Hand-over after the visit to a specialist gripper maker who sells through dealers.

Their customers load machine tools and wash stations, where coolant and fine chips ruin open grippers. They want a sealed three-jaw gripper, worked by compressed air, that centres round parts and holds them from outside or inside. Users make their own fingers. Plan for 500 a year.

**What it must do**
- Move each jaw 6 mm, all three in step, in 0.2 s or less each way.
- Run on 4 to 8 bar from the user's 5/2 valve.
- At 6 bar, give 600 N closing and 648 N opening, all jaws together, counted from the air alone.
- Carry 3 kg by friction of 0.1, with a safety factor of 2.
- If the air fails, keep an outside grip of at least 100 N anywhere in the stroke. Heavy parts get fingers that reach under them.
- Bear on each jaw at rest: 700 N along the gripper's axis; 25 N m about the jaw's travel; 18 N m tipping it up or down; 20 N m about the gripper's axis.
- Keep jaw play within 0.05 mm and 0.1 degree, stop to stop.
- Meet IP65.

**What it must fit**
- Robot: three screws on a 56 mm circle, M5 from the front or M6 from behind, and two 4 mm dowels 66 mm apart.
- Fingers: two M4 threads 10 mm apart on each jaw, with 7 mm centring sleeves.
- Air: M5 threads.
- Standard size 8 T-groove switches that read open and closed.
- Room: a circle of 100 mm with the jaws open, and 75 mm of height, without fingers and fittings. Mass 900 g at most.

Dealers' workshops must be able to renew the seals on the bench.

The maker turns, mills, grinds and assembles in house. Regular suppliers do castings, plastic and rubber mouldings, sheet work, springs, heat treatment and coatings.

**Design reasoning**

**What the grip has to be**

A 3 kg part weighs 29.4 N. With 600 N of grip and friction of 0.1, the fingers hold 60 N, a factor of 2.04. So the closing force and the payload agree. The hard demands are the moments on a jaw at rest, the seal round a sliding jaw, and a grip that outlives the air.

**One piston for three jaws**

Three radial cylinders, one behind each jaw, would each need 200 / 0.6 = 333 mm², a bore of 21 mm before any friction. They would still need a linkage to keep step. One piston on the gripper's axis, driving all jaws through a common wedge, is in step by its shape.

The wedge's slopes stand at 40 degrees to the axis, so 6 mm of jaw travel takes 6 / tan 40° = 7.15 mm of piston travel. The force ratio is 7.15 / 6 = 1.19, and I estimate 72 percent efficiency with greased faces, before seal friction. A 40 mm bore gives 754 N at 6 bar, and 754 × 1.19 × 0.72 is about 648 N opening. The 11 mm rod leaves 697 N for closing, which gives 600 N. A 36 mm bore would open with only 524 N. Slopes at 45 degrees would give 543 N; slopes at 30 degrees would add 3.2 mm of piston travel for force nobody asked for.

The cylinder lies below the jaws. The piston's top ends its stroke at 28.2 mm above the mounting face, a wall that guides the rod reaches to 40, the jaws are centred at 51.5, and the top is at 65.5.

**Holding on without air**

Check valves in the air lines would hold only as long as every seal stays tight. A compression spring above the piston stores the force instead. It has 3.2 mm wire, is 31 mm across, 43 mm long when free and has 3.5 active coils: 81500 × 3.2⁴ / (8 × 27.8³ × 3.5) = 14.2 N/mm. Between lengths of 30 and 22.85 mm it gives 185 to 286 N, or 159 to 245 N at the jaws.

The price is paid in opening. An inside grip at 6 bar keeps 648 - 245 = 403 N with the jaws fully open and 489 N near closed. At 4 bar the piston still has 503 N against the spring's 286.

**A jaw that can be sealed and still not roll**

Flat jaws in T guides carry moments well, but their sharp inner corners can't be followed by a rubber lip. So the jaw is an 18.5 mm square with corners of radius 6.5, which a single ring can wipe. That shape alone guides roll poorly. Behind the seal, therefore, each jaw has a key with two side flats 9 mm high and four sloping lands. The key locates the jaw with 0.03 mm of play, and the oval's flats, with 0.05, share the tipping with it.

With the jaw open, 7.5 mm of the key is still guided. A roll of 25 N m puts 25000 / 6 = 4170 N on each flat, and 2 × 4170 / (4.5 × 7.5) = 247 MPa at the peak. This is about the alloy's yield in plain compression. The metal around confines the contact, but no margin is shown, so it needs a proof load, and a longer key if the flats dent.

Tipping by 18 N m lifts the inner end with about 18000 / 15.5 = 1160 N against the passage's roof. The key's roof lies 1.3 mm lower than the oval's, which leaves at least 1.5 mm of metal under the top cap's seat.

**The hook between wedge and jaw**

Each arm of the wedge is a T hook, 8 mm wide on a 4 mm neck, in a sloping slot of its jaw. Its back pushes the jaw out and its shoulders pull it in. At 8 bar, with the spring, the closing pull is 929 + 286 = 1215 N, or 405 N an arm.

Wedge and jaws are 16MnCr5, case-hardened and ground, since they slide under load at every cycle. Each hook is fitted to its slot with 0.04 mm of play. A notch in the top of each jaw lets the hook drop in at assembly.

**Body, piston and caps**

At 500 a year, all the parts that we machine are cut from bar. The body is 6061-T6, turned from both ends, milled, and hard anodised, so that bore, rod guide and passages need no liners. The piston is the same alloy. One ring magnet on it serves switch grooves on all three jaw sides, so the piston fits at any angle.

The lower cap must lie inside the mounting face. At 8 bar it sees π × 44² / 4 × 0.8 = 1216 N on three M3 screws in thin lobes, so it is 7075-T6. The top cap closes only the wedge's chamber. It is stainless steel with a fine M36 x 0.5 thread, because the seat is shallow.

**Air in, dirt out**

Two M5 ports on the fourth flat meet upright drillings from the base, and 2 mm cross drillings lead from these to the ends of the cylinder. The upright drillings are tapped M5 and plugged, so they can also serve as ports through the robot's plate. An opening stroke takes 1257 × 7.15 = 9.0 cm³.

The jaws pump the wedge's chamber by 4.8 cm³ a stroke: three sections of 306 mm² times 6, less the rod. Without a vent they would suck coolant past the lips. A bought M3 breather screw with a sintered PTFE filter lets the chamber breathe, and in wet work a line of sealing air takes its place. There are no cables inside.

The jaw seals are moulded nitrile. Piston and rod have X-rings squeezed by 12 percent. I estimate seal friction at 60 N, against at least 185 N from the spring; it has to be measured.

**Putting it together and opening it again**

1. Plugs and breather screw go into the body, then the rod seal and jaw seals, greased.
2. The jaws slide in and stay 8.8 mm out from closed.
3. The wedge drops from above. Its hooks pass the notches and draw the jaws in.
4. Spring and piston go in from below. A press holds the piston until its M5 screw is tight on a sealing washer.
5. The lower cap follows, then the top cap.

A seal change is the reverse, with hex keys, a pin spanner and a small press. The jaws must return to their own passages, and the wedge's hooks to their own jaws. Unmarked, they would go together in 6 × 3 = 18 ways, of which one is right. So when the maker has fitted them, and before the steel is blackened, a laser marks the gripper's serial number and 1, 2 or 3 on each jaw's finger face, on top of its hook and on the housing's flat below it. The model doesn't have these marks yet.

**Verdict against the brief**

- Stroke 6 mm, in step: met.
- 0.2 s each way: to be tested.
- 4 to 8 bar: met at the low end, where it opens against the spring; 8 bar is to be tested with pulsing pressure on the lower cap.
- 648 and 600 N from air alone: missed on paper. Both rest on the estimated 72 percent, and 60 N of seal friction cuts them to 595 and 546 N. Unless measured losses prove smaller, the bore must grow to about 42 mm, and the lower cap with it.
- 3 kg with a factor of 2: to be tested for outside grips at 6 bar, where 600 + 159 = 759 N near the closed end leaves a fifth for losses. Missed for inside grips at 6 bar, where 403 N gives a factor of 1.4, and at 8 bar, where 617 N less 51 N of seal friction gives 1.9. I rate payload at 6 bar, as the forces are, but the buyer must agree to that: at 4 bar, outside grips near the closed end have 400 + 159 = 559 N, a factor of 1.9 at most. An inside grip at 4 bar keeps (503 - 286) × 1.19 × 0.72 = 186 N and drops the part, as it does whenever the air fails. So inside grips need a second version with the spring under the piston, which gives 648 + 159 = 807 N at 6 bar but may need more height and puts 1216 + 286 = 1502 N on the lower cap at 8 bar, which is to be tested too. The room for its spring, its piston and its lower cap have still to be worked out. Without air, its 159 to 245 N can't carry 3 kg by friction either, so heavy parts still need fingers that reach under them.
- 100 N without air: to be tested. With roughly 60 N of seal friction, the closed end keeps (185 - 60) × 1.19 × 0.72 = 107 N. A spring 5 percent weak would keep only 99 N, so 185 N must be its least force, not its mean.
- Jaw loads: to be proof-tested; the key's flats are the tightest place.
- Play and tilt: missed, the price of a fit that runs. An open jaw tips by (0.025 + 0.017) / 18.5 rad, or 0.13 degree, each way, which moves its face by 0.05 mm each way. Unloaded, the hook also leaves 0.04 / cos 40° = 0.052 mm along the jaw's travel. The jaw rolls by 0.03 / 9 rad, or 0.19 degree, each way. A total of 0.1 degree would leave the key 0.008 mm to run in, so the buyer must say whether these figures will do.
- IP65: to be tested.
- Robot, finger and air interfaces: met, but M5 screws have only 0.1 mm of clearance in their 5.1 mm holes, so the threads in the robot's plate must be true to its dowels. The grooves take the switches, but reading both ends is to be tested.
- Room: an 86 mm circle and 65.5 mm of height, met.
- Mass: 775 g, met.
- Seals renewed on the bench: met once the marks are drawn, if the dealer keeps each jaw with its passage and its hook, as their matching numbers show.

Three more weak spots stay open. Jaws are ground to their own passages, so a worn jaw means a return to the maker, which we must put to the buyer. The lower cap's seal groove crosses the loaded roots of its lobes, which needs a fatigue sum, thicker lobes if that fails, and a pulsing test. Blackened jaws need their film of grease in wet work; for wash stations a coating against rust has to be chosen.

The parts drawn below are for outside grips; the version for inside grips isn't drawn yet. That version, the bore, the marks, the open weak spots and the buyer's word on play and payload hold up the release.

design.py (build123d, millimetres) builds the pieces and their assembly, and ends with product, the parts list, where each made piece names the folder of its shop programs. Its other words: bodies: what moves as one, the first standing still; joins: how the copies of a body hold; joints: a tree, each at 0 in the pose drawn; stops: copies that meet at the end of a range; loops: pins that close a linkage; springs: their two ends; order: each copy with the way it comes from, and how far; show: about six seconds of the product at work; stands: false if it is held, hung or bolted down; mounted: what a wall, door or bench holds; along: threaded on before the wire is fixed; yearly: how many are made in a year; spec: the ratings, loads, sizes and flows of such a product; aside: pushed off its place meanwhile; drives: what moves each axis; tools: tool points with their payload.

FILE: design.py
"""Sealed three-jaw pneumatic gripper, size 40, with closing spring. Drawn closed; jaw 1 points along +X."""
import math

from build123d import *


THIRDS = (0, 120, 240)                  # directions of the jaws
SCALLOPS = (60, 180, 300)               # directions of the scallops and mounting holes
PORT_SIDE = 180                         # direction of the port flat
EDGE = 0.3                              # broken edges
LEAD_IN = 0.5                           # chamfers that lead a piece in
POINT, JIG_POINT = 140, 118             # point angles of carbide and jig drills
PITCH = {3: 0.5, 4: 0.7, 5: 0.8, 6: 1}  # ISO metric coarse threads
CORE = {d: round(d - pitch, 1) for d, pitch in PITCH.items()}

# Housing, outside
BODY_D, BODY_H = 74, 65.5
FLAT = 34                               # jaw flats and port flat, from the axis
LEDGE_Z = 44.5
SCALLOP_R, SCALLOP_AT, SCALLOP_ROOT = 35, 56.5, 0.5
TIP_R, TIP_Z = 0.4, 45.2                # round upright edges between flats and scallops, and where they start
RIM_ARC = 70                            # the broken edge of a ledge stops short of its tips

# Robot face: ISO 4762 M5 from the ledges or M6 from below, and two dowels 4 m6
MOUNT_PCD = 56
MOUNT_SINK_D, MOUNT_SINK = 9.5, 5
MOUNT_D, MOUNT_M, MOUNT_THREAD = 5.1, 6, 12
DOWEL_D, DOWEL_DEPTH, DOWEL_SPAN = 4, 6, 66

# T grooves for size 8 proximity switches, and M3 threads for a sensor bracket
GROOVE_W, GROOVE_TOP, GROOVE_LIP = 5.4, 37.5, 4.5
GROOVE_DEPTH, TEE_W, TEE_H = 9, 6.5, 4
BRACKET_M, BRACKET_SPAN, BRACKET_Z = 3, 12, 27
BRACKET_THREAD, BRACKET_HOLE = 4.5, 6

# Jaws; the finger face takes two centring sleeves 7 h7 and two M4 screws
JAW_Z, JAW_SIZE, JAW_CORNER = 51.5, 18.5, 6.5
JAW_OUT, STROKE = 36, 6                 # finger face from the axis when closed, and its travel
JAW_IN, JAW_PLAY = 5, 0.05              # inner end from the axis, and play of the oval's flats in the anodised passage
JAW_L = JAW_OUT - JAW_IN
RAMP = 30                               # a jaw's chamfers, to its axis
FINGER_M, FINGER_SPAN, SLEEVE_D, SLEEVE_DEPTH = 4, 10, 7, 1.6
FINGER_THREAD, FINGER_HOLE = 8, 10
PASSAGE_IN = 3                          # the passages meet in the middle
PASSAGE_CORNER = 6                      # it clears a jaw's round corners, which only carry the seal

# All are ground to the gauged sizes of the jaw's own passage, once that is anodised
KEY_W, KEY_PLAY = 16, 0.03
LAND_W, LAND_SLOPE = 2.2, 30            # the lands bear on both sides of the wedge's well
KEY_OUT, KEY_CORNER = 19, 3             # the passage's narrow part
KEY_DROP = 1.3                          # its roof lies lower than the oval's, and its floor level with it
KEY_H = JAW_SIZE - KEY_DROP - 2 * (KEY_CORNER + LAND_W * math.sin(math.radians(LAND_SLOPE)))
KEY_L = KEY_OUT + EDGE - JAW_IN
KEY_RELIEF, KEY_RELIEF_W = 0.2, 1.5     # run-out for the grinding wheel
RAMP_FOOT = 1                           # on top, the ramp for the seal starts so far above the key

# Jaw seals; gaps count outward from the passage's wall
MOUTH_GAP, MOUTH_DEPTH = 1.25, 1
GLAND_GAP, GLAND_W = 2.5, 3
GLAND_X = FLAT - MOUTH_DEPTH - GLAND_W
SEAL_SQUEEZE, SEAL_END_PLAY, SEAL_RELIEF = 0.2, 0.1, 0.6  # squeezed 13%
BEAD_AT, BEAD_W, WIPER_HINGE = 1, 0.4, 1.9  # from the gland's back
WIPER_GRIP, WIPER_TIP, WIPER_ROOT, WIPER_H = 0.1, 0.6, 1.1, 0.7

# Wedge hook: its shoulders draw a jaw in by two lips, its back pushes the jaw out
SLOPE, HOOK_AT = 40, 6                  # to the axis, and the shoulders' radius at the jaws' height
LIFT = STROKE / math.tan(math.radians(SLOPE))
HOOK_W, HOOK_T, NECK_W, HOOK_ROOT = 8, 3.5, 4, 0.5
SLOT_W, LIP_GAP = 9.5, 5                # the hook clears the round corners of a jaw's T slot
HOOK_PLAY, RUNWAY_W = 0.04, 4.2         # the lips' runways pass right through the wedge
LIP_T, THROAT_W = 3.6, 10               # a jaw's lips, and the room under them for the wedge's core
NOTCH_L, NOTCH_Z, NOTCH_CORNER = 4, 0.5, 3  # the hook drops through this notch onto the lips
JAW_SET = 8.8                           # the jaws stand so far out, give or take 0.8, when the wedge goes in
WEDGE_Z, WEDGE_H = 40.5, 10.5
ARM_L, ARM_CORNER, ARM_ROOT = 17, 2.5, 10
ROD_D, ROD_PLAY, ROD_END_Z = 11, 0.04, 14.5
ROD_L = WEDGE_Z - ROD_END_Z
ROD_RELIEF_D, ROD_RELIEF_W, ROD_RELIEF_RAMP, ROD_ROOT = 10.4, 2.5, 1, 0.8  # undercut like DIN 509 E
ROD_NOSE, ROD_NOSE_L = 0.4, 1.1         # lead-in for the rod seal
ROD_M, ROD_THREAD, ROD_HOLE = 5, 9.5, 12
WELL_Z, WELL_L, WELL_W, WELL_CORNER = 40, 17.4, 9, 3.2  # three-armed well for the wedge

# Top cap
CAP_D, CAP_PLAY, CAP_EDGE = 40, 0.1, 0.15
SPANNER_D, SPANNER_SPAN, SPANNER_DEPTH = 3.2, 28, 2.5
CAP_H, CAP_FLANGE = 4.4, 1
CAP_M, CAP_PITCH = 36, 0.5
CAP_NECK_D, CAP_NECK_W = 35, 1.1
CAP_CORE_D = CAP_M - CAP_PITCH
CAP_THREAD, CAP_LEAD = 3.7, 1.1               # the cap's lead-in clears the end of its seat's thread
ROOF_LAND = 1.5                               # between the seat's floor and the passages, whose roofs bear the jaws' inner ends
CAP_BORE = BODY_H - JAW_Z - JAW_SIZE / 2 + KEY_DROP - ROOF_LAND
CORD, CORD_ROOM, CORD_GROOVE_W = 1, 0.78, 1.6  # both caps' O-rings
TOP_RING_D, TOP_RING_ROOM_D = 36, 38.4

# Piston
BORE_D, PISTON_PLAY = 40, 0.2
PISTON_Z, PISTON_H, SKIRT_H = 5, 16, 14
PAD_D, PAD_H, HUB_D = 18, 0.5, 18             # the pad lets air under the piston at rest
CUP_D, CUP_Z = 32.5, 3                        # spring seat
HUB_ROOT = 2                                  # the seat's floor bends to and fro here at every stroke
SCREW_L, SCREW_CLEAR_D, SCREW_SINK_D, SCREW_SINK = 12, 5.3, 10, 6.5
WASHER_D, WASHER_T = 9, 1
PISTON_CORD, PISTON_GROOVE_D, PISTON_GROOVE_W, PISTON_GROOVE_Z = 2.62, 35.4, 3.2, 3.5  # X-ring AS568-126, squeezed 12%
MAGNET_D, MAGNET_BORE, MAGNET_H = 39, 35, 4   # one ring serves all three grooves
MAGNET_Z, MAGNET_PLAY = 9.5, 0.1

# Cylinder; the boss round the rod stops the piston and centres the spring
BOSS_D, BOSS_Z = 23, PISTON_Z + PISTON_H + LIFT
ENTRY_D, ENTRY_Z, ENTRY_LEAD = 41.2, 6, 2     # the piston seal passes the lower cross drilling untouched, then a cone leads it in
SPRING_ROOM_D, CEILING_Z = 39.5, 38
ROD_CORD, ROD_GROOVE_D, ROD_GROOVE_W, ROD_GROOVE_Z = 1.78, 14.1, 2.2, 33.5  # X-ring AS568-013, squeezed 12%
SPRING_D, SPRING_WIRE, SPRING_COILS, SPRING_FREE = 31, 3.2, 3.5, 43  # 185 N closed; 286 N and 5 mm short of solid open
SPRING_Z = PISTON_Z + CUP_Z
SPRING_L = CEILING_Z - SPRING_Z

# Piston cap
RECESS_D, RECESS, LID_PLAY, LID_T = 47, 2.7, 0.4, 2.6
LID_Z = RECESS - LID_T
SPIGOT_D, SPIGOT_H, ANVIL_D = ENTRY_D - 0.1, 1, 35  # air enters round the anvil, on which the piston stops
LOBE_D, LOBE_ROOT, LOBE_PCD, LOBE_ANGLE = 9, 4, 51, 95
LID_M, LID_SCREW_L, LID_THREAD, LID_HOLE = 3, 10, 11.5, 13  # threads from the mounting face
LID_CLEAR_D, LID_SINK_D = 3.4, 6.72           # for ISO 10642 M3
LID_RING_D = 42
LID_GROOVE_ROOT = 0.5                         # the O-ring's groove crosses the loaded roots of the lobes

# Air: M5 ports, risers from the base, and plugged cross drillings to the cylinder's two ends
PORT_M, PORT_SPAN, PORT_Z = 5, 12, 9
PORT_THREAD, PORT_HOLE = 4.5, 8.5
RISER_AT, RISER_SPAN, RISER_THREAD, RISER_PAST = 27, 18, 4.3, 2.5
BASE_PLUG_L = 3                               # even run to its thread's end, it leaves the lower cross drilling open
CROSS_SPAN, CROSS_LOW, CROSS_HIGH = 22, 4.5, 36
CROSS_D, CROSS_DEPTH = 2, 19.5
PLUG_M, PLUG_L = 3, 3
PLUG_THREAD, PLUG_HOLE = 3.8, 10              # the tap drill runs on past the riser

# M3 port for sealing air and grease. As sold, the wedge's room breathes through the filter of its insert;
# in wet work a line of sealing air takes the insert's place
VENT_SEAT_D, VENT_SEAT_WALL, VENT_AT, VENT_M = 7.5, 0.5, 20.7, 3
VENT_HEX, VENT_BORE = 1.5, 1
VENT_L, VENT_THREAD, VENT_DEPTH = 4, 4.8, 13
FILTER_D, FILTER_L, FILTER_WALL = 2, 6, 0.5   # a porous cup that stands free in the port's drilling

UP = (Align.CENTER, Align.CENTER, Align.MIN)
DOWN = (Align.CENTER, Align.CENTER, Align.MAX)
UP_SLOPE = Vector(0, 0, 1).rotate(Axis.Y, -SLOPE)
HOOK_NORMAL = Vector(1, 0, 0).rotate(Axis.Y, -SLOPE)
UP_LAND = Vector(-1, 0).rotate(Axis.Z, -LAND_SLOPE)
LAND_NORMAL = Vector(0, 1).rotate(Axis.Z, -LAND_SLOPE)
KEY_CORNER_AT = Vector(KEY_W / 2 - KEY_CORNER, KEY_H / 2)      # centre of the corner between a flat and a land


def polar(radius, angle, z=0):
    return Vector(radius, 0, z).rotate(Axis.Z, angle)


def side(angle, distance=FLAT):
    """The plane of a side face: x to the right, y the height above the base, z outward."""
    return Plane(polar(distance, angle), x_dir=polar(1, angle + 90), z_dir=polar(1, angle))


def hook_plane(x, z):
    """Across the hook at its shoulders: x sideways, y toward the hook's back."""
    return Plane((x, 0, z), x_dir=(0, 1, 0), z_dir=-UP_SLOPE)


BASE = Plane((0, 0, 0), x_dir=(1, 0, 0), z_dir=(0, 0, -1))
LOBES = [LOBE_ANGLE + a for a in THIRDS]
CROSSES = [(-CROSS_SPAN / 2, CROSS_LOW), (CROSS_SPAN / 2, CROSS_HIGH)]      # on the port flat: opens, closes
RISERS = [(RISER_SPAN / 2, PORT_Z + RISER_PAST), (-RISER_SPAN / 2, CROSS_HIGH + RISER_PAST)]  # y and depth


def turned(profile):
    """A solid of revolution about Z from (radius, z) corners."""
    with BuildPart() as solid:
        with BuildSketch(Plane.XZ):
            Polygon(*profile, align=None)
        revolve(axis=Axis.Z)
    return solid.part


def drilled(d, depth, thread=None, thread_depth=0, angle=POINT, lead_in=0):
    """The room of a blind hole along -Z with the drill's point, tapped if a thread is named."""
    point = d / 2 / math.tan(math.radians(angle / 2))
    mouth = [(d / 2 + lead_in, 0), (d / 2, -lead_in)] if lead_in else [(d / 2, 0)]
    if thread:
        mouth = [(thread / 2, 0), (thread / 2, -thread_depth), (d / 2, -thread_depth)]
    return turned([(0, 0), *mouth, (d / 2, -depth), (0, -depth - point)])


def tapped(m, thread_depth, depth):
    return drilled(CORE[m], depth, m, thread_depth)


def oval(gap=0):
    """The section of a jaw before its play is taken off, grown by gap all round."""
    with BuildSketch() as section:
        RectangleRounded(JAW_SIZE + 2 * gap, JAW_SIZE + 2 * gap, JAW_CORNER + gap)
    return section.sketch


def wide_section():
    """The section of a passage's wide part."""
    with BuildSketch() as section:
        RectangleRounded(JAW_SIZE, JAW_SIZE, PASSAGE_CORNER)
    return section.sketch


def about_key(upper, lower):
    """The corners of an outline about the key's middle, from those of its two right quarters, each listed from the side on."""
    right = [(p.X, -p.Y) for p in reversed(lower)] + [(p.X, p.Y) for p in upper]
    return [(x, y - KEY_DROP / 2) for x, y in right] + [(-x, y - KEY_DROP / 2) for x, y in reversed(right)]


def narrow_section():
    """The section of a passage's narrow part."""
    centres = [KEY_CORNER_AT, KEY_CORNER_AT + UP_LAND * LAND_W]
    with BuildSketch() as section:
        Polygon(*about_key(centres, centres), align=None)
        offset(amount=KEY_CORNER)
    return section.sketch


def key_outline(rise=0):
    """A jaw's key, with its top raised by rise: flats and lands, and between them bevels that clear the passage's corners."""
    radius = KEY_CORNER - KEY_PLAY / 2
    bevel = [KEY_CORNER_AT + Vector(radius, 0), KEY_CORNER_AT + LAND_NORMAL * radius]
    land_end = bevel[-1] + UP_LAND * LAND_W
    with BuildSketch() as outline:
        Polygon(*about_key([*bevel, land_end + UP_LAND * rise / UP_LAND.Y], [*bevel, land_end]), align=None)
    return outline.sketch


def body_outline():
    with BuildSketch() as outline:
        Circle(BODY_D / 2)
        with Locations(*[Rot(Z=a) * Pos(FLAT, 0) for a in (*THIRDS, PORT_SIDE)]):
            Rectangle(BODY_D, BODY_D, align=(Align.MIN, Align.CENTER), mode=Mode.SUBTRACT)
    return outline.sketch


def three_arms(length, width, corner, root):
    with BuildSketch() as arms:
        with PolarLocations(length / 2, 3):
            Rectangle(length, width)
        fillet([v for v in arms.vertices() if Vector(v).length > length], corner)
        fillet(arms.vertices().sort_by_distance((0, 0, 0))[:3], root)
    return arms.sketch


def lobed(gap=0):
    """The outline of the piston cap's recess, grown by gap all round."""
    with BuildSketch() as outline:
        Circle(RECESS_D / 2 + gap)
        with PolarLocations(LOBE_PCD / 2, 3, LOBE_ANGLE):
            Circle(LOBE_D / 2 + gap)
        on_rim = outline.vertices().filter_by(lambda v: abs(Vector(v).length - RECESS_D / 2 - gap) < 0.01)
        fillet([v for a in LOBES for v in on_rim.sort_by_distance(polar(LOBE_PCD / 2, a))[:2]], LOBE_ROOT - gap)
    return outline.sketch


def make_housing():
    with BuildPart() as scallop:
        Cylinder(SCALLOP_R, BODY_H, align=UP)
        fillet(scallop.edges().sort_by(Axis.Z)[0], SCALLOP_ROOT)

    with BuildPart() as body:
        extrude(body_outline(), BODY_H)
        with Locations(*[polar(SCALLOP_AT, a, LEDGE_Z) for a in SCALLOPS]):
            add(scallop.part, mode=Mode.SUBTRACT)
    with BuildPart() as crown:
        split(body.part, Plane.XY.offset(TIP_Z))
        fillet(crown.edges().filter_by(Axis.Z).filter_by(lambda e: math.hypot(e.center().X, e.center().Y) > FLAT), TIP_R)

    with BuildPart() as housing:
        # Body with four flats and three scallops
        split(body.part, Plane.XY.offset(TIP_Z), Keep.BOTTOM)
        add(crown.part)
        ends = housing.faces().sort_by(Axis.Z)
        chamfer(ends[0].edges() + ends[-1].edges(), EDGE)

        # Broken edges of the ledges
        for a in SCALLOPS:
            with BuildSketch(side(a - RIM_ARC / 2 - 90, 0)):
                with Locations((BODY_D / 2, LEDGE_Z)):
                    RegularPolygon(EDGE, 4)
            revolve(axis=Axis.Z, revolution_arc=RIM_ARC, mode=Mode.SUBTRACT)
        with BuildSketch(Plane.XZ):
            with Locations((-FLAT, LEDGE_Z)):
                RegularPolygon(EDGE, 4)
        extrude(amount=BODY_D / 2, both=True, mode=Mode.SUBTRACT)

        # Cylinder, rod guide with its seal groove, spring room and cap recess
        add(turned([(0, 0), (RECESS_D / 2 + EDGE, 0), (RECESS_D / 2, EDGE), (RECESS_D / 2, RECESS), (ENTRY_D / 2 + EDGE, RECESS),
                    (ENTRY_D / 2, RECESS + EDGE), (ENTRY_D / 2, ENTRY_Z), (BORE_D / 2, ENTRY_Z + ENTRY_LEAD),
                    (BORE_D / 2, BOSS_Z), (ROD_D / 2 + EDGE, BOSS_Z), (ROD_D / 2, BOSS_Z + EDGE),
                    (ROD_D / 2, ROD_GROOVE_Z), (ROD_GROOVE_D / 2, ROD_GROOVE_Z),
                    (ROD_GROOVE_D / 2, ROD_GROOVE_Z + ROD_GROOVE_W), (ROD_D / 2, ROD_GROOVE_Z + ROD_GROOVE_W),
                    (ROD_D / 2, WELL_Z - EDGE), (ROD_D / 2 + EDGE, WELL_Z), (0, WELL_Z)]), mode=Mode.SUBTRACT)
        with BuildSketch(Plane.XY.offset(BOSS_Z)):
            Circle(SPRING_ROOM_D / 2)
            Circle(BOSS_D / 2, mode=Mode.SUBTRACT)
        extrude(amount=CEILING_Z - BOSS_Z, mode=Mode.SUBTRACT)
        extrude(lobed(), RECESS, dir=(0, 0, 1), mode=Mode.SUBTRACT)

        # Seat and thread of the top cap, and the wedge's well
        ring_floor = -CAP_FLANGE - CORD_ROOM
        with Locations((0, 0, BODY_H)):
            add(turned([(0, 0), (CAP_D / 2, 0), (CAP_D / 2, -CAP_FLANGE), (TOP_RING_ROOM_D / 2, -CAP_FLANGE),
                        (TOP_RING_ROOM_D / 2, ring_floor), (CAP_M / 2, ring_floor), (CAP_M / 2, -CAP_THREAD),
                        (CAP_CORE_D / 2, -CAP_THREAD), (CAP_CORE_D / 2, -CAP_BORE), (0, -CAP_BORE)]), mode=Mode.SUBTRACT)
        with BuildSketch(Plane.XY.offset(WELL_Z)):
            add(three_arms(WELL_L, WELL_W, WELL_CORNER, ARM_ROOT))
        extrude(amount=BODY_H - WELL_Z, mode=Mode.SUBTRACT)

        # Each jaw flat: passage with its narrow part, seal gland, mouth, sensor groove and bracket threads
        for a in THIRDS:
            for shape, inner, outer in ((narrow_section(), PASSAGE_IN, KEY_OUT), (wide_section(), KEY_OUT, FLAT),
                                        (oval(GLAND_GAP), GLAND_X, GLAND_X + GLAND_W), (oval(MOUTH_GAP), FLAT - MOUTH_DEPTH, FLAT)):
                with BuildSketch(side(a, inner)):
                    with Locations((0, JAW_Z)):
                        add(shape)
                extrude(amount=outer - inner, mode=Mode.SUBTRACT)
            flat = housing.faces().filter_by(side(a)).sort_by(Axis((0, 0, 0), polar(1, a)))[-1]
            chamfer(flat.inner_wires()[0].edges(), EDGE)
            for width, outer, depth in ((GROOVE_W, FLAT, GROOVE_DEPTH), (TEE_W, FLAT - GROOVE_LIP, TEE_H)):
                with BuildSketch(side(a, outer)):
                    SlotCenterToCenter(2 * GROOVE_TOP - GROOVE_W, width, rotation=90)
                extrude(amount=-depth, mode=Mode.SUBTRACT)
            with Locations(*[side(a) * Pos(s * BRACKET_SPAN / 2, BRACKET_Z) for s in (-1, 1)]):
                add(tapped(BRACKET_M, BRACKET_THREAD, BRACKET_HOLE), mode=Mode.SUBTRACT)

        # Robot face
        with Locations(*[polar(MOUNT_PCD / 2, a) for a in SCALLOPS]):
            add(turned([(0, 0), (MOUNT_M / 2, 0), (MOUNT_M / 2, MOUNT_THREAD), (MOUNT_D / 2, MOUNT_THREAD),
                        (MOUNT_D / 2, LEDGE_Z - MOUNT_SINK), (MOUNT_SINK_D / 2, LEDGE_Z - MOUNT_SINK),
                        (MOUNT_SINK_D / 2, LEDGE_Z - EDGE), (MOUNT_SINK_D / 2 + EDGE, LEDGE_Z), (0, LEDGE_Z)]), mode=Mode.SUBTRACT)
        with Locations(*[BASE * Pos(0, s * DOWEL_SPAN / 2) for s in (-1, 1)]):
            add(drilled(DOWEL_D, DOWEL_DEPTH, lead_in=EDGE), mode=Mode.SUBTRACT)
        with Locations(*[Pos(polar(LOBE_PCD / 2, a)) * BASE.location for a in LOBES]):
            add(tapped(LID_M, LID_THREAD, LID_HOLE), mode=Mode.SUBTRACT)

        # Air ways
        for y, depth in RISERS:
            with Locations(Pos(-RISER_AT, y) * BASE.location):
                add(tapped(PORT_M, RISER_THREAD, depth), mode=Mode.SUBTRACT)
        with Locations(*[side(PORT_SIDE) * Pos(s * PORT_SPAN / 2, PORT_Z) for s in (-1, 1)]):
            add(tapped(PORT_M, PORT_THREAD, PORT_HOLE), mode=Mode.SUBTRACT)
        with Locations(*[side(PORT_SIDE) * Pos(*at) for at in CROSSES]):
            add(tapped(PLUG_M, PLUG_THREAD, PLUG_HOLE), mode=Mode.SUBTRACT)
            add(drilled(CROSS_D, CROSS_DEPTH), mode=Mode.SUBTRACT)
        with Locations(side(PORT_SIDE, VENT_AT) * Pos(0, JAW_Z)):
            add(turned([(0, 0), (VENT_SEAT_D / 2, 0), (VENT_SEAT_D / 2, VENT_SEAT_WALL), (VENT_SEAT_D / 2 + 1, VENT_SEAT_WALL + 1),
                        (0, VENT_SEAT_WALL + 1)]), mode=Mode.SUBTRACT)
            add(tapped(VENT_M, VENT_THREAD, VENT_DEPTH), mode=Mode.SUBTRACT)
    return housing.part


RAMP_RUN = 1 / math.tan(math.radians(RAMP))


def make_jaw():
    """Along +X from the middle of its inner end."""
    with BuildPart() as keyed:
        with BuildSketch(Plane.YZ):
            add(key_outline())
        extrude(amount=KEY_L - KEY_RELIEF_W)
        with BuildSketch(Plane.YZ):
            add(key_outline())
            offset(amount=-KEY_RELIEF)
        extrude(amount=KEY_L)
        with BuildSketch(Plane.YZ.offset(KEY_L)):
            add(key_outline(RAMP_FOOT))
        extrude(amount=JAW_L - KEY_L, taper=-RAMP)

    with BuildPart() as jaw:
        with BuildSketch(Plane.YZ):
            add(oval(-JAW_PLAY / 2))
        extrude(amount=JAW_L)

        # Key, its run-out, and its ramp for the seal
        add(keyed.part, mode=Mode.INTERSECT)
        for end, width in ((0, EDGE), (-1, LEAD_IN)):
            face = jaw.faces().sort_by(Axis.X)[end]
            chamfer(face.edges(), width, width * RAMP_RUN, reference=face)

        # Sloping T slot with the throat under its lips
        with BuildSketch(hook_plane(HOOK_AT - JAW_IN, 0)):
            RectangleRounded(SLOT_W, HOOK_T, HOOK_ROOT, align=(Align.CENTER, Align.MIN))
            Rectangle(LIP_GAP, LIP_T, align=(Align.CENTER, Align.MAX))
            with Locations((0, -LIP_T)):
                RectangleRounded(THROAT_W, JAW_SIZE, HOOK_ROOT, align=(Align.CENTER, Align.MAX))
        extrude(amount=JAW_L, both=True, mode=Mode.SUBTRACT)

        # Notch for the hook, whose floor blunts the tips of the lips
        with BuildSketch(Plane.XY.offset(NOTCH_Z)):
            RectangleRounded(2 * NOTCH_L, SLOT_W, NOTCH_CORNER)
        extrude(amount=JAW_SIZE, mode=Mode.SUBTRACT)

        # Finger face
        with Locations(*[Plane.YZ.offset(JAW_L) * Pos(0, s * FINGER_SPAN / 2) for s in (-1, 1)]):
            Cylinder(SLEEVE_D / 2, SLEEVE_DEPTH, align=DOWN, mode=Mode.SUBTRACT)
            add(tapped(FINGER_M, FINGER_THREAD, FINGER_HOLE), mode=Mode.SUBTRACT)
    return jaw.part


SHOULDER = Vector(HOOK_AT, 0, JAW_Z - WEDGE_Z)     # on the wedge


def make_wedge():
    """The head stands on z = 0, the rod points down."""
    with BuildPart() as hook_cuts:
        # A runway in each side of the arm, and the slope of its back; a disc wheel passes along all three
        with BuildSketch(hook_plane(SHOULDER.X, SHOULDER.Z)):
            with Locations(*[(s * (NECK_W + ARM_L) / 2, HOOK_PLAY / 2) for s in (-1, 1)]):
                RectangleRounded(ARM_L, RUNWAY_W, HOOK_ROOT, align=(Align.CENTER, Align.MAX))
            with Locations((0, HOOK_T - HOOK_PLAY / 2)):
                Rectangle(ARM_L, ARM_L, align=(Align.CENTER, Align.MIN))
        extrude(amount=2 * ARM_L, both=True)

    rod = (ROD_D - ROD_PLAY) / 2
    with BuildPart() as wedge:
        extrude(three_arms(ARM_L, HOOK_W, ARM_CORNER, ARM_ROOT), WEDGE_H, dir=(0, 0, 1))
        with PolarLocations(0, 3):
            add(hook_cuts.part, mode=Mode.SUBTRACT)
        add(turned([(0, -ROD_L), (rod - ROD_NOSE, -ROD_L), (rod, ROD_NOSE_L - ROD_L), (rod, -ROD_RELIEF_W),
                    (ROD_RELIEF_D / 2, ROD_RELIEF_RAMP - ROD_RELIEF_W), (ROD_RELIEF_D / 2, 0), (0, 0)]))
        fillet(wedge.edges().filter_by_position(Axis.Z, 0, 0).sort_by_distance((0, 0, 0))[0], ROD_ROOT)
        with Locations(BASE.offset(ROD_L)):
            add(tapped(ROD_M, ROD_THREAD, ROD_HOLE), mode=Mode.SUBTRACT)
    return wedge.part


PILOT_Z = ROD_END_Z - PISTON_Z          # the rod's seat in the piston


def make_piston():
    """The pad lies on z = 0."""
    r, groove_top = (BORE_D - PISTON_PLAY) / 2, PISTON_GROOVE_Z + PISTON_GROOVE_W
    seat = (MAGNET_BORE - MAGNET_PLAY) / 2
    with BuildPart() as piston:
        add(turned([(SCREW_SINK_D / 2, 0), (PAD_D / 2, 0), (PAD_D / 2 + PAD_H, PAD_H), (r - LEAD_IN, PAD_H), (r, PAD_H + LEAD_IN),
                    (r, PISTON_GROOVE_Z), (PISTON_GROOVE_D / 2, PISTON_GROOVE_Z), (PISTON_GROOVE_D / 2, groove_top), (r, groove_top),
                    (r, MAGNET_Z - LEAD_IN), (r - LEAD_IN, MAGNET_Z), (seat, MAGNET_Z), (seat, SKIRT_H - EDGE), (seat - EDGE, SKIRT_H),
                    (HUB_D / 2, SKIRT_H), (HUB_D / 2, PISTON_H),
                    (ROD_D / 2 + EDGE, PISTON_H), (ROD_D / 2, PISTON_H - EDGE), (ROD_D / 2, PILOT_Z),
                    (SCREW_CLEAR_D / 2, PILOT_Z), (SCREW_CLEAR_D / 2, SCREW_SINK), (SCREW_SINK_D / 2, SCREW_SINK)]))
        with BuildSketch(Plane.XY.offset(CUP_Z)):
            Circle(CUP_D / 2)
            Circle(HUB_D / 2, mode=Mode.SUBTRACT)
        extrude(amount=PISTON_H, mode=Mode.SUBTRACT)
        fillet(piston.edges().filter_by_position(Axis.Z, CUP_Z, CUP_Z).sort_by(SortBy.RADIUS)[0], HUB_ROOT)
    return piston.part


def make_top_cap():
    """Its outer face is z = 0."""
    r, neck_end = (CAP_D - CAP_PLAY) / 2, -CAP_FLANGE - CAP_NECK_W
    with BuildPart() as cap:
        add(turned([(0, 0), (r - CAP_EDGE, 0), (r, -CAP_EDGE), (r, CAP_EDGE - CAP_FLANGE), (r - CAP_EDGE, -CAP_FLANGE),
                    (CAP_NECK_D / 2, -CAP_FLANGE), (CAP_NECK_D / 2, neck_end),
                    (CAP_M / 2, neck_end), (CAP_M / 2, CAP_LEAD - CAP_H), (CAP_M / 2 - CAP_LEAD, -CAP_H), (0, -CAP_H)]))
        with GridLocations(SPANNER_SPAN, 0, 2, 1):
            add(drilled(SPANNER_D, SPANNER_DEPTH, angle=JIG_POINT, lead_in=CAP_EDGE), mode=Mode.SUBTRACT)
    return cap.part


LID_H = PISTON_Z - LID_Z
LID_GROOVE_R = (LID_RING_D + CORD) / 2


def make_piston_cap():
    """Its outer face is z = 0."""
    spigot_top = LID_T + SPIGOT_H
    with BuildPart() as cap:
        extrude(lobed(-LID_PLAY / 2), LID_T, dir=(0, 0, 1))
        add(turned([(0, LID_T), (SPIGOT_D / 2, LID_T), (SPIGOT_D / 2, spigot_top - EDGE), (SPIGOT_D / 2 - EDGE, spigot_top),
                    (ANVIL_D / 2, spigot_top), (ANVIL_D / 2, LID_H - EDGE), (ANVIL_D / 2 - EDGE, LID_H), (0, LID_H)]))
        with BuildSketch(Plane.XY.offset(LID_T)):
            Circle(LID_GROOVE_R + CORD_GROOVE_W / 2)
            Circle(LID_GROOVE_R - CORD_GROOVE_W / 2, mode=Mode.SUBTRACT)
        extrude(amount=-CORD_ROOM, mode=Mode.SUBTRACT)
        fillet(cap.edges(Select.LAST).group_by(Axis.Z)[0], LID_GROOVE_ROOT)
        with Locations(*[Pos(polar(LOBE_PCD / 2, a)) * BASE.location for a in LOBES]):
            CounterSinkHole(LID_CLEAR_D / 2, LID_SINK_D / 2, LID_T, 90)
    return cap.part


SEAL_BACK, SEAL_FRONT, SEAL_TIP = SEAL_END_PLAY, GLAND_W - SEAL_END_PLAY, GLAND_W + WIPER_H


def make_jaw_seal():
    """As moulded: a sealing bead inside and outside, and a wiper lip in front; along +Z from the gland's back."""
    inner, outer, heel = -SEAL_SQUEEZE, GLAND_GAP + SEAL_SQUEEZE, GLAND_GAP - SEAL_RELIEF
    with BuildPart() as seal:
        with BuildSketch(Plane.XZ):
            with Locations((JAW_SIZE / 2, 0)):
                Polygon((SEAL_RELIEF, SEAL_BACK), (heel, SEAL_BACK), (outer, BEAD_AT), (outer, BEAD_AT + BEAD_W), (heel, SEAL_FRONT),
                        (WIPER_ROOT, SEAL_FRONT), (WIPER_TIP, SEAL_TIP), (-WIPER_GRIP, SEAL_TIP), (SEAL_RELIEF, WIPER_HINGE),
                        (inner, BEAD_AT + BEAD_W), (inner, BEAD_AT), align=None)
        sweep(path=oval().wire())
    return seal.part


def make_closing_spring():
    with BuildPart() as spring:
        Cylinder(SPRING_D / 2, SPRING_L, align=UP)
        Cylinder(SPRING_D / 2 - SPRING_WIRE, SPRING_L, align=UP, mode=Mode.SUBTRACT)
    return spring.part


def hex_socket(across, depth):
    with BuildPart() as socket:
        with BuildSketch():
            RegularPolygon(across / 2, 6, major_radius=False)
        extrude(amount=-depth)
    return socket.part


# Bought parts

def make_set_screw(m, length, key):
    """ISO 4026; as a plug it is screwed in with sealant."""
    with BuildPart() as screw:
        Cylinder(m / 2, length, align=DOWN)
        chamfer(screw.edges().filter_by(GeomType.CIRCLE), 0.1 * m)
        add(hex_socket(key, 0.4 * length), mode=Mode.SUBTRACT)
    return screw.part


def make_vent_insert():
    """A vented ISO 4026 with a locking patch, whose bore ends in a water-repellent filter; it comes out with a key."""
    with BuildPart() as insert:
        add(make_set_screw(VENT_M, VENT_L, VENT_HEX))
        with Locations((0, 0, -VENT_L)):
            Cylinder(FILTER_D / 2, FILTER_L, align=DOWN)
        Hole(VENT_BORE / 2, VENT_L + FILTER_L - FILTER_WALL)
    return insert.part


def make_piston_screw():
    """ISO 4762 M5, with thread lock."""
    head_d, head_h, key = 8.5, 5, 4
    with BuildPart() as screw:
        Cylinder(head_d / 2, head_h, align=UP)
        Cylinder(ROD_M / 2, SCREW_L, align=DOWN)
        rims = screw.edges().filter_by(GeomType.CIRCLE).sort_by(Axis.Z)
        chamfer([rims[0], rims[-1]], LEAD_IN)
        with Locations((0, 0, head_h)):
            add(hex_socket(key, head_h / 2), mode=Mode.SUBTRACT)
    return screw.part


def make_cap_screw():
    """ISO 10642 M3."""
    r, key, socket = LID_M / 2, 2, 1.3
    with BuildPart() as screw:
        add(turned([(0, 0), (LID_SINK_D / 2, 0), (r, r - LID_SINK_D / 2), (r, EDGE - LID_SCREW_L), (r - EDGE, -LID_SCREW_L), (0, -LID_SCREW_L)]))
        add(hex_socket(key, socket), mode=Mode.SUBTRACT)
    return screw.part


def make_sealing_washer():
    with BuildPart() as washer:
        Cylinder(WASHER_D / 2, WASHER_T, align=UP)
        Hole(ROD_M / 2)
    return washer.part


def make_magnet():
    """Its poles lie along Z: about 8 mT along a groove, where a switch needs 3."""
    with BuildPart() as magnet:
        Cylinder(MAGNET_D / 2, MAGNET_H, align=UP)
        Hole(MAGNET_BORE / 2)
        chamfer(magnet.edges().filter_by(GeomType.CIRCLE), EDGE)
    return magnet.part


def make_o_ring(bore):
    with BuildPart() as ring:
        Torus((bore + CORD) / 2, CORD / 2)
    return ring.part


def make_x_ring(inner, outer, cord):
    """Four-lobed ring, midway between the two diameters that it seals."""
    with BuildPart() as ring:
        with BuildSketch(Plane.XZ):
            with Locations(((inner + outer) / 4, 0)):
                Rectangle(0.76 * cord, 0.76 * cord)
                with GridLocations(0.6 * cord, 0.6 * cord, 2, 2):
                    Circle(0.2 * cord)
        revolve(axis=Axis.Z)
    return ring.part

if __name__ == "__main__":
    jaw, jaw_seal, cap_screw = make_jaw(), make_jaw_seal(), make_cap_screw()
    drilling_plug, base_plug = make_set_screw(PLUG_M, PLUG_L, 1.5), make_set_screw(PORT_M, BASE_PLUG_L, 2.5)
    piston_seal = make_x_ring(PISTON_GROOVE_D, BORE_D, PISTON_CORD)
    rod_seal = make_x_ring(ROD_D, ROD_GROOVE_D, ROD_CORD)
    washer_z = PISTON_Z + SCREW_SINK - WASHER_T
    assembly = Compound(children=[
        Location() * make_housing(),  # Housing-1
        *[Rot(Z=a) * Pos(JAW_IN, 0, JAW_Z) * jaw for a in THIRDS],  # Jaw
        *[side(a, GLAND_X) * Pos(0, JAW_Z) * jaw_seal for a in THIRDS],  # Jaw seal
        Pos(Z=WEDGE_Z) * make_wedge(),  # Wedge-1
        Pos(Z=PISTON_Z) * make_piston(),  # Piston-1
        Pos(Z=PISTON_Z + PISTON_GROOVE_Z + PISTON_GROOVE_W / 2) * piston_seal,  # Piston seal-1
        Pos(Z=PISTON_Z + MAGNET_Z) * make_magnet(),  # Magnet-1
        Pos(Z=washer_z) * make_sealing_washer(),  # Sealing washer-1
        Pos(Z=washer_z) * BASE.location * make_piston_screw(),  # Piston screw-1
        Pos(Z=ROD_GROOVE_Z + ROD_GROOVE_W / 2) * rod_seal,  # Rod seal-1
        Pos(Z=SPRING_Z) * make_closing_spring(),  # Closing spring-1
        Pos(Z=LID_Z) * make_piston_cap(),  # Piston cap-1
        Pos(Z=RECESS - CORD_ROOM / 2) * make_o_ring(LID_RING_D),  # Piston cap seal-1
        *[Pos(polar(LOBE_PCD / 2, a, LID_Z)) * BASE.location * cap_screw for a in LOBES],  # Cap screw
        Pos(Z=BODY_H) * make_top_cap(),  # Top cap-1
        Pos(Z=BODY_H - CAP_FLANGE - CORD_ROOM / 2) * make_o_ring(TOP_RING_D),  # Top cap seal-1
        side(PORT_SIDE, VENT_AT) * Pos(0, JAW_Z) * make_vent_insert(),  # Vent insert-1
        *[side(PORT_SIDE) * Pos(*at) * drilling_plug for at in CROSSES],  # Drilling plug
        *[Pos(-RISER_AT, y, LID_Z) * BASE.location * base_plug for y, _ in RISERS],  # Base plug
    ])

PRESSURE, TOP_PRESSURE = 6, 8           # bar
THRUST_A_BAR = math.pi * BORE_D ** 2 / 40
LID_THRUST_A_BAR = math.pi * (LID_RING_D + 2 * CORD) ** 2 / 40
JAWS = [(f"jaw {n}", f"Jaw-{n}", a) for n, a in enumerate(THIRDS, 1)]
HOOK_MIDDLE = Vector(HOOK_AT, 0, JAW_Z) + HOOK_NORMAL * HOOK_T / 2 - UP_SLOPE * JAW_SIZE / 2
FINGER_FACE = Vector(JAW_OUT, 0, JAW_Z)
LEVER = 100
NBR = {"material": "rubber NBR", "finish": "black rubber"}
BELOW, ABOVE, PORT_WAY = [0, 0, -1], [0, 0, 1], polar(1, PORT_SIDE)


def thread(male, d, pitch, start, end):
    return {"male": male, "d": d, "pitch": pitch, "from": start, "to": end}


product = {
    "name": "Sealed three-jaw pneumatic gripper, size 40, with closing spring",
    "yearly": 500,
    "pieces": {
        "Housing": {"folder": "housing", "material": "aluminium 6061-T6", "finish": "anodised aluminium",
                    "threads": [thread(False, CAP_M, CAP_PITCH, [0, 0, BODY_H - CAP_FLANGE - CORD_ROOM], [0, 0, BODY_H - CAP_THREAD]),
                                thread(False, VENT_M, PITCH[VENT_M], [-VENT_AT, 0, JAW_Z], [VENT_THREAD - VENT_AT, 0, JAW_Z])]},
        "Jaw": {"folder": "jaw", "material": "case-hardening steel 16MnCr5", "finish": "blackened steel"},
        "Jaw seal": {"folder": "jaw_seal", "material": "rubber NBR", "finish": "#a8a8a8 rubber"},
        "Wedge": {"folder": "wedge", "material": "case-hardening steel 16MnCr5", "finish": "blackened steel"},
        "Piston": {"folder": "piston", "material": "aluminium 6061-T6", "finish": "anodised aluminium"},
        "Closing spring": {"folder": "closing_spring", "material": "spring steel", "finish": "steel"},
        "Piston cap": {"folder": "piston_cap", "material": "aluminium 7075-T6", "finish": "anodised aluminium"},
        "Top cap": {"folder": "top_cap", "material": "stainless steel 303", "finish": "stainless steel",
                    "threads": [thread(True, CAP_M, CAP_PITCH, [0, 0, -CAP_FLANGE - CAP_NECK_W], [0, 0, CAP_LEAD - CAP_H])]},
        "Vent insert": {"bought": f"breather screw M{VENT_M} x {VENT_L} with sintered PTFE filter {FILTER_D} x {FILTER_L}, 5 um, and locking patch",
                        "material": "stainless steel 304", "finish": "stainless steel", "grams": 0.17,
                        "threads": [thread(True, VENT_M, PITCH[VENT_M], [0, 0, 0], [0, 0, -VENT_L])]},
        "Piston seal": {"bought": "X-ring 34.59 x 2.62 NBR 70", "grams": 0.8, **NBR},
        "Rod seal": {"bought": "X-ring 10.82 x 1.78 NBR 70", "grams": 0.12, **NBR},
        "Piston cap seal": {"bought": f"ORING {LID_RING_D}x{CORD}", **NBR},
        "Top cap seal": {"bought": f"ORING {TOP_RING_D}x{CORD}", **NBR},
        "Magnet": {"bought": f"ring magnet {MAGNET_D} x {MAGNET_BORE} x {MAGNET_H}, bonded NdFeB, axially magnetised", "material": "bonded neodymium",
                   "finish": "black paint", "grams": 5.5},
        "Sealing washer": {"bought": "bonded sealing washer M5, steel with NBR lip", "material": "steel", "finish": "zinc steel", "grams": 0.3},
        "Piston screw": {"bought": f"ISO4762 M{ROD_M}x{SCREW_L}"},
        "Cap screw": {"bought": f"ISO10642 M{LID_M}x{LID_SCREW_L}", "finish": "stainless steel"},
        "Drilling plug": {"bought": f"ISO4026 M{PLUG_M}x{PLUG_L}", "finish": "stainless steel"},
        "Base plug": {"bought": f"ISO4026 M{PORT_M}x{BASE_PLUG_L}", "finish": "stainless steel"},
    },
    "bodies": {
        "housing": ["Housing-1"],
        "piston": ["Piston-1", "Wedge-1", "Piston seal-1", "Magnet-1", "Sealing washer-1", "Piston screw-1"],
        **{name: [copy] for name, copy, _ in JAWS},
    },
    # The plugs' glue is a thread sealant that a key breaks loose; the screws and the top cap have thread lock
    "joins": [["Magnet-1", "Piston-1", "glue"],
              *[[copy, "Housing-1", "glue"] for copy in ("Drilling plug-1", "Drilling plug-2", "Base plug-1", "Base plug-2")]],
    "joints": [
        {"name": "piston", "type": "slide", "on": "housing", "moves": "piston", "at": [0, 0, BOSS_Z], "axis": ABOVE, "range": [0, LIFT]},
        *[{"name": name, "type": "slide", "on": "housing", "moves": name, "at": polar(GLAND_X, a, JAW_Z), "axis": polar(1, a), "range": [0, STROKE]}
          for name, _, a in JAWS],
    ],
    "loops": [{"between": [name, "piston"], "type": "slot", "at": HOOK_MIDDLE.rotate(Axis.Z, a),
               "axis": polar(1, a + 90), "along": UP_SLOPE.rotate(Axis.Z, a)} for name, _, a in JAWS],
    "stops": [{"joint": "piston", "at": 0, "between": ["Piston-1", "Piston cap-1"]},
              {"joint": "piston", "at": LIFT, "between": ["Piston-1", "Housing-1"]}],
    "springs": [{"copy": "Closing spring-1", "from": ["piston", [0, 0, SPRING_Z]], "to": ["housing", [0, 0, CEILING_Z]]}],
    # Air of 4 to 8 bar from an outside 5/2 valve; the left port opens, the right port closes. There are no wires inside.
    # The ratings are the opening thrust at 6 and 8 bar; closing, the rod takes 8% off the air's and the spring adds its own
    "drives": [{"joint": "piston", "by": ["Housing-1", "Piston-1"], "rated": round(PRESSURE * THRUST_A_BAR),
                "peak": round(TOP_PRESSURE * THRUST_A_BAR), "speed": 50, "brake": False}],
    "tools": [{"on": "Jaw-1", "at": FINGER_FACE, "payload_kg": 3}],
    # Seals, guides and hooks go in with molybdenum disulphide grease, which is not listed
    "order": [
        {"put": ["Housing-1"]},
        {"put": ["Drilling plug-1", "Drilling plug-2"], "from": PORT_WAY, "travel": 10},
        {"put": ["Vent insert-1"], "from": PORT_WAY, "travel": 25},
        {"put": ["Base plug-1", "Base plug-2"], "from": BELOW, "travel": 10},
        {"put": ["Rod seal-1"], "from": BELOW, "travel": 40},
        *[{"put": [f"Jaw seal-{n}"], "from": polar(1, a), "travel": 12} for n, a in enumerate(THIRDS, 1)],
        *[{"put": [copy], "from": polar(1, a), "travel": 35} for _, copy, a in JAWS],
        # The hooks drop through the jaws' notches, land on the lips, and draw the jaws in as the wedge sinks
        {"put": ["Wedge-1"], "from": ABOVE, "travel": 55, "aside": {copy: polar(JAW_SET, a) for _, copy, a in JAWS}},
        {"group": "piston", "steps": [
            {"put": ["Piston-1"]},
            {"put": ["Magnet-1"], "from": ABOVE, "travel": 12},
            {"put": ["Piston seal-1"], "from": BELOW, "travel": 10}]},
        {"put": ["Closing spring-1"], "from": BELOW, "travel": 45},
        # The piston slips onto the rod at any angle; a press holds it against the spring until its screw is tight
        {"put": ["@piston"], "from": BELOW, "travel": 30},
        {"put": ["Sealing washer-1"], "from": BELOW, "travel": 20},
        {"put": ["Piston screw-1"], "from": BELOW, "travel": 35},
        {"group": "piston cap", "steps": [{"put": ["Piston cap-1"]}, {"put": ["Piston cap seal-1"], "from": ABOVE, "travel": 10}]},
        {"put": ["@piston cap"], "from": BELOW, "travel": 12},
        {"put": ["Cap screw-1", "Cap screw-2", "Cap screw-3"], "from": BELOW, "travel": 15},
        {"put": ["Top cap seal-1"], "from": ABOVE, "travel": 8},
        {"put": ["Top cap-1"], "from": ABOVE, "travel": 10},
    ],
    "show": [{"move": {"piston": LIFT}, "seconds": 1.2}, {"move": {"piston": LIFT / 2}, "seconds": 1},
             {"move": {"piston": LIFT}, "seconds": 1}, {"move": {"piston": 0}, "seconds": 1.2},
             {"move": {"piston": LIFT}, "seconds": 0.8}, {"move": {"piston": 0}, "seconds": 0.8}],
    "stands": False,
    "mounted": ["Housing-1"],
    # Grip of all jaws from 6 bar of air alone: 648 N opening and 600 N closing. The spring takes 160 to 245 N off the one,
    # adds as much to the other, and keeps that grip without air; "work" gives each jaw's share of the air alone
    "spec": {
        "size": [None, BODY_D, BODY_H], "grams": 775, "ip": 65,
        "mates": [["Housing-1", f"M{PORT_M}"], ["Housing-1", f"PCD {MOUNT_PCD}"], ["Jaw-1", f"M{FINGER_M}"]],
        "work": [{"drive": "piston", "by": "fluid", "out": name, "travel": STROKE, "newtons": 216, "rated": round(PRESSURE * THRUST_A_BAR)}
                 for name, _, _ in JAWS],
        "loads": [{"on": "Jaw-1", "newtons": 700, "way": BELOW, "at": FINGER_FACE},
                  {"on": "Jaw-1", "newtons": 25000 / LEVER, "way": [0, 1, 0], "at": FINGER_FACE + (0, 0, LEVER)},
                  {"on": "Jaw-1", "newtons": 18000 / LEVER, "way": [1, 0, 0], "at": FINGER_FACE + (0, 0, LEVER)},
                  {"on": "Jaw-1", "newtons": 20000 / LEVER, "way": [0, 1, 0], "at": FINGER_FACE + (LEVER, 0, 0)},
                  {"on": "Piston cap-1", "newtons": round(TOP_PRESSURE * LID_THRUST_A_BAR), "way": BELOW, "at": [0, 0, PISTON_Z]},
                  {"in": "Housing-1", "bar": TOP_PRESSURE}],
        "flows": [{"of": "air", "bar": TOP_PRESSURE, "in": [1 - FLAT, PORT_SPAN / 2, PORT_Z], "out": [(ANVIL_D + BORE_D) / 4, 0, PISTON_Z - PAD_H], "bore": 1.5},
                  {"of": "air", "bar": TOP_PRESSURE, "in": [1 - FLAT, -PORT_SPAN / 2, PORT_Z], "out": [(SPRING_D + BORE_D) / 4, 0, CROSS_HIGH], "bore": 1.5}],
    },
}
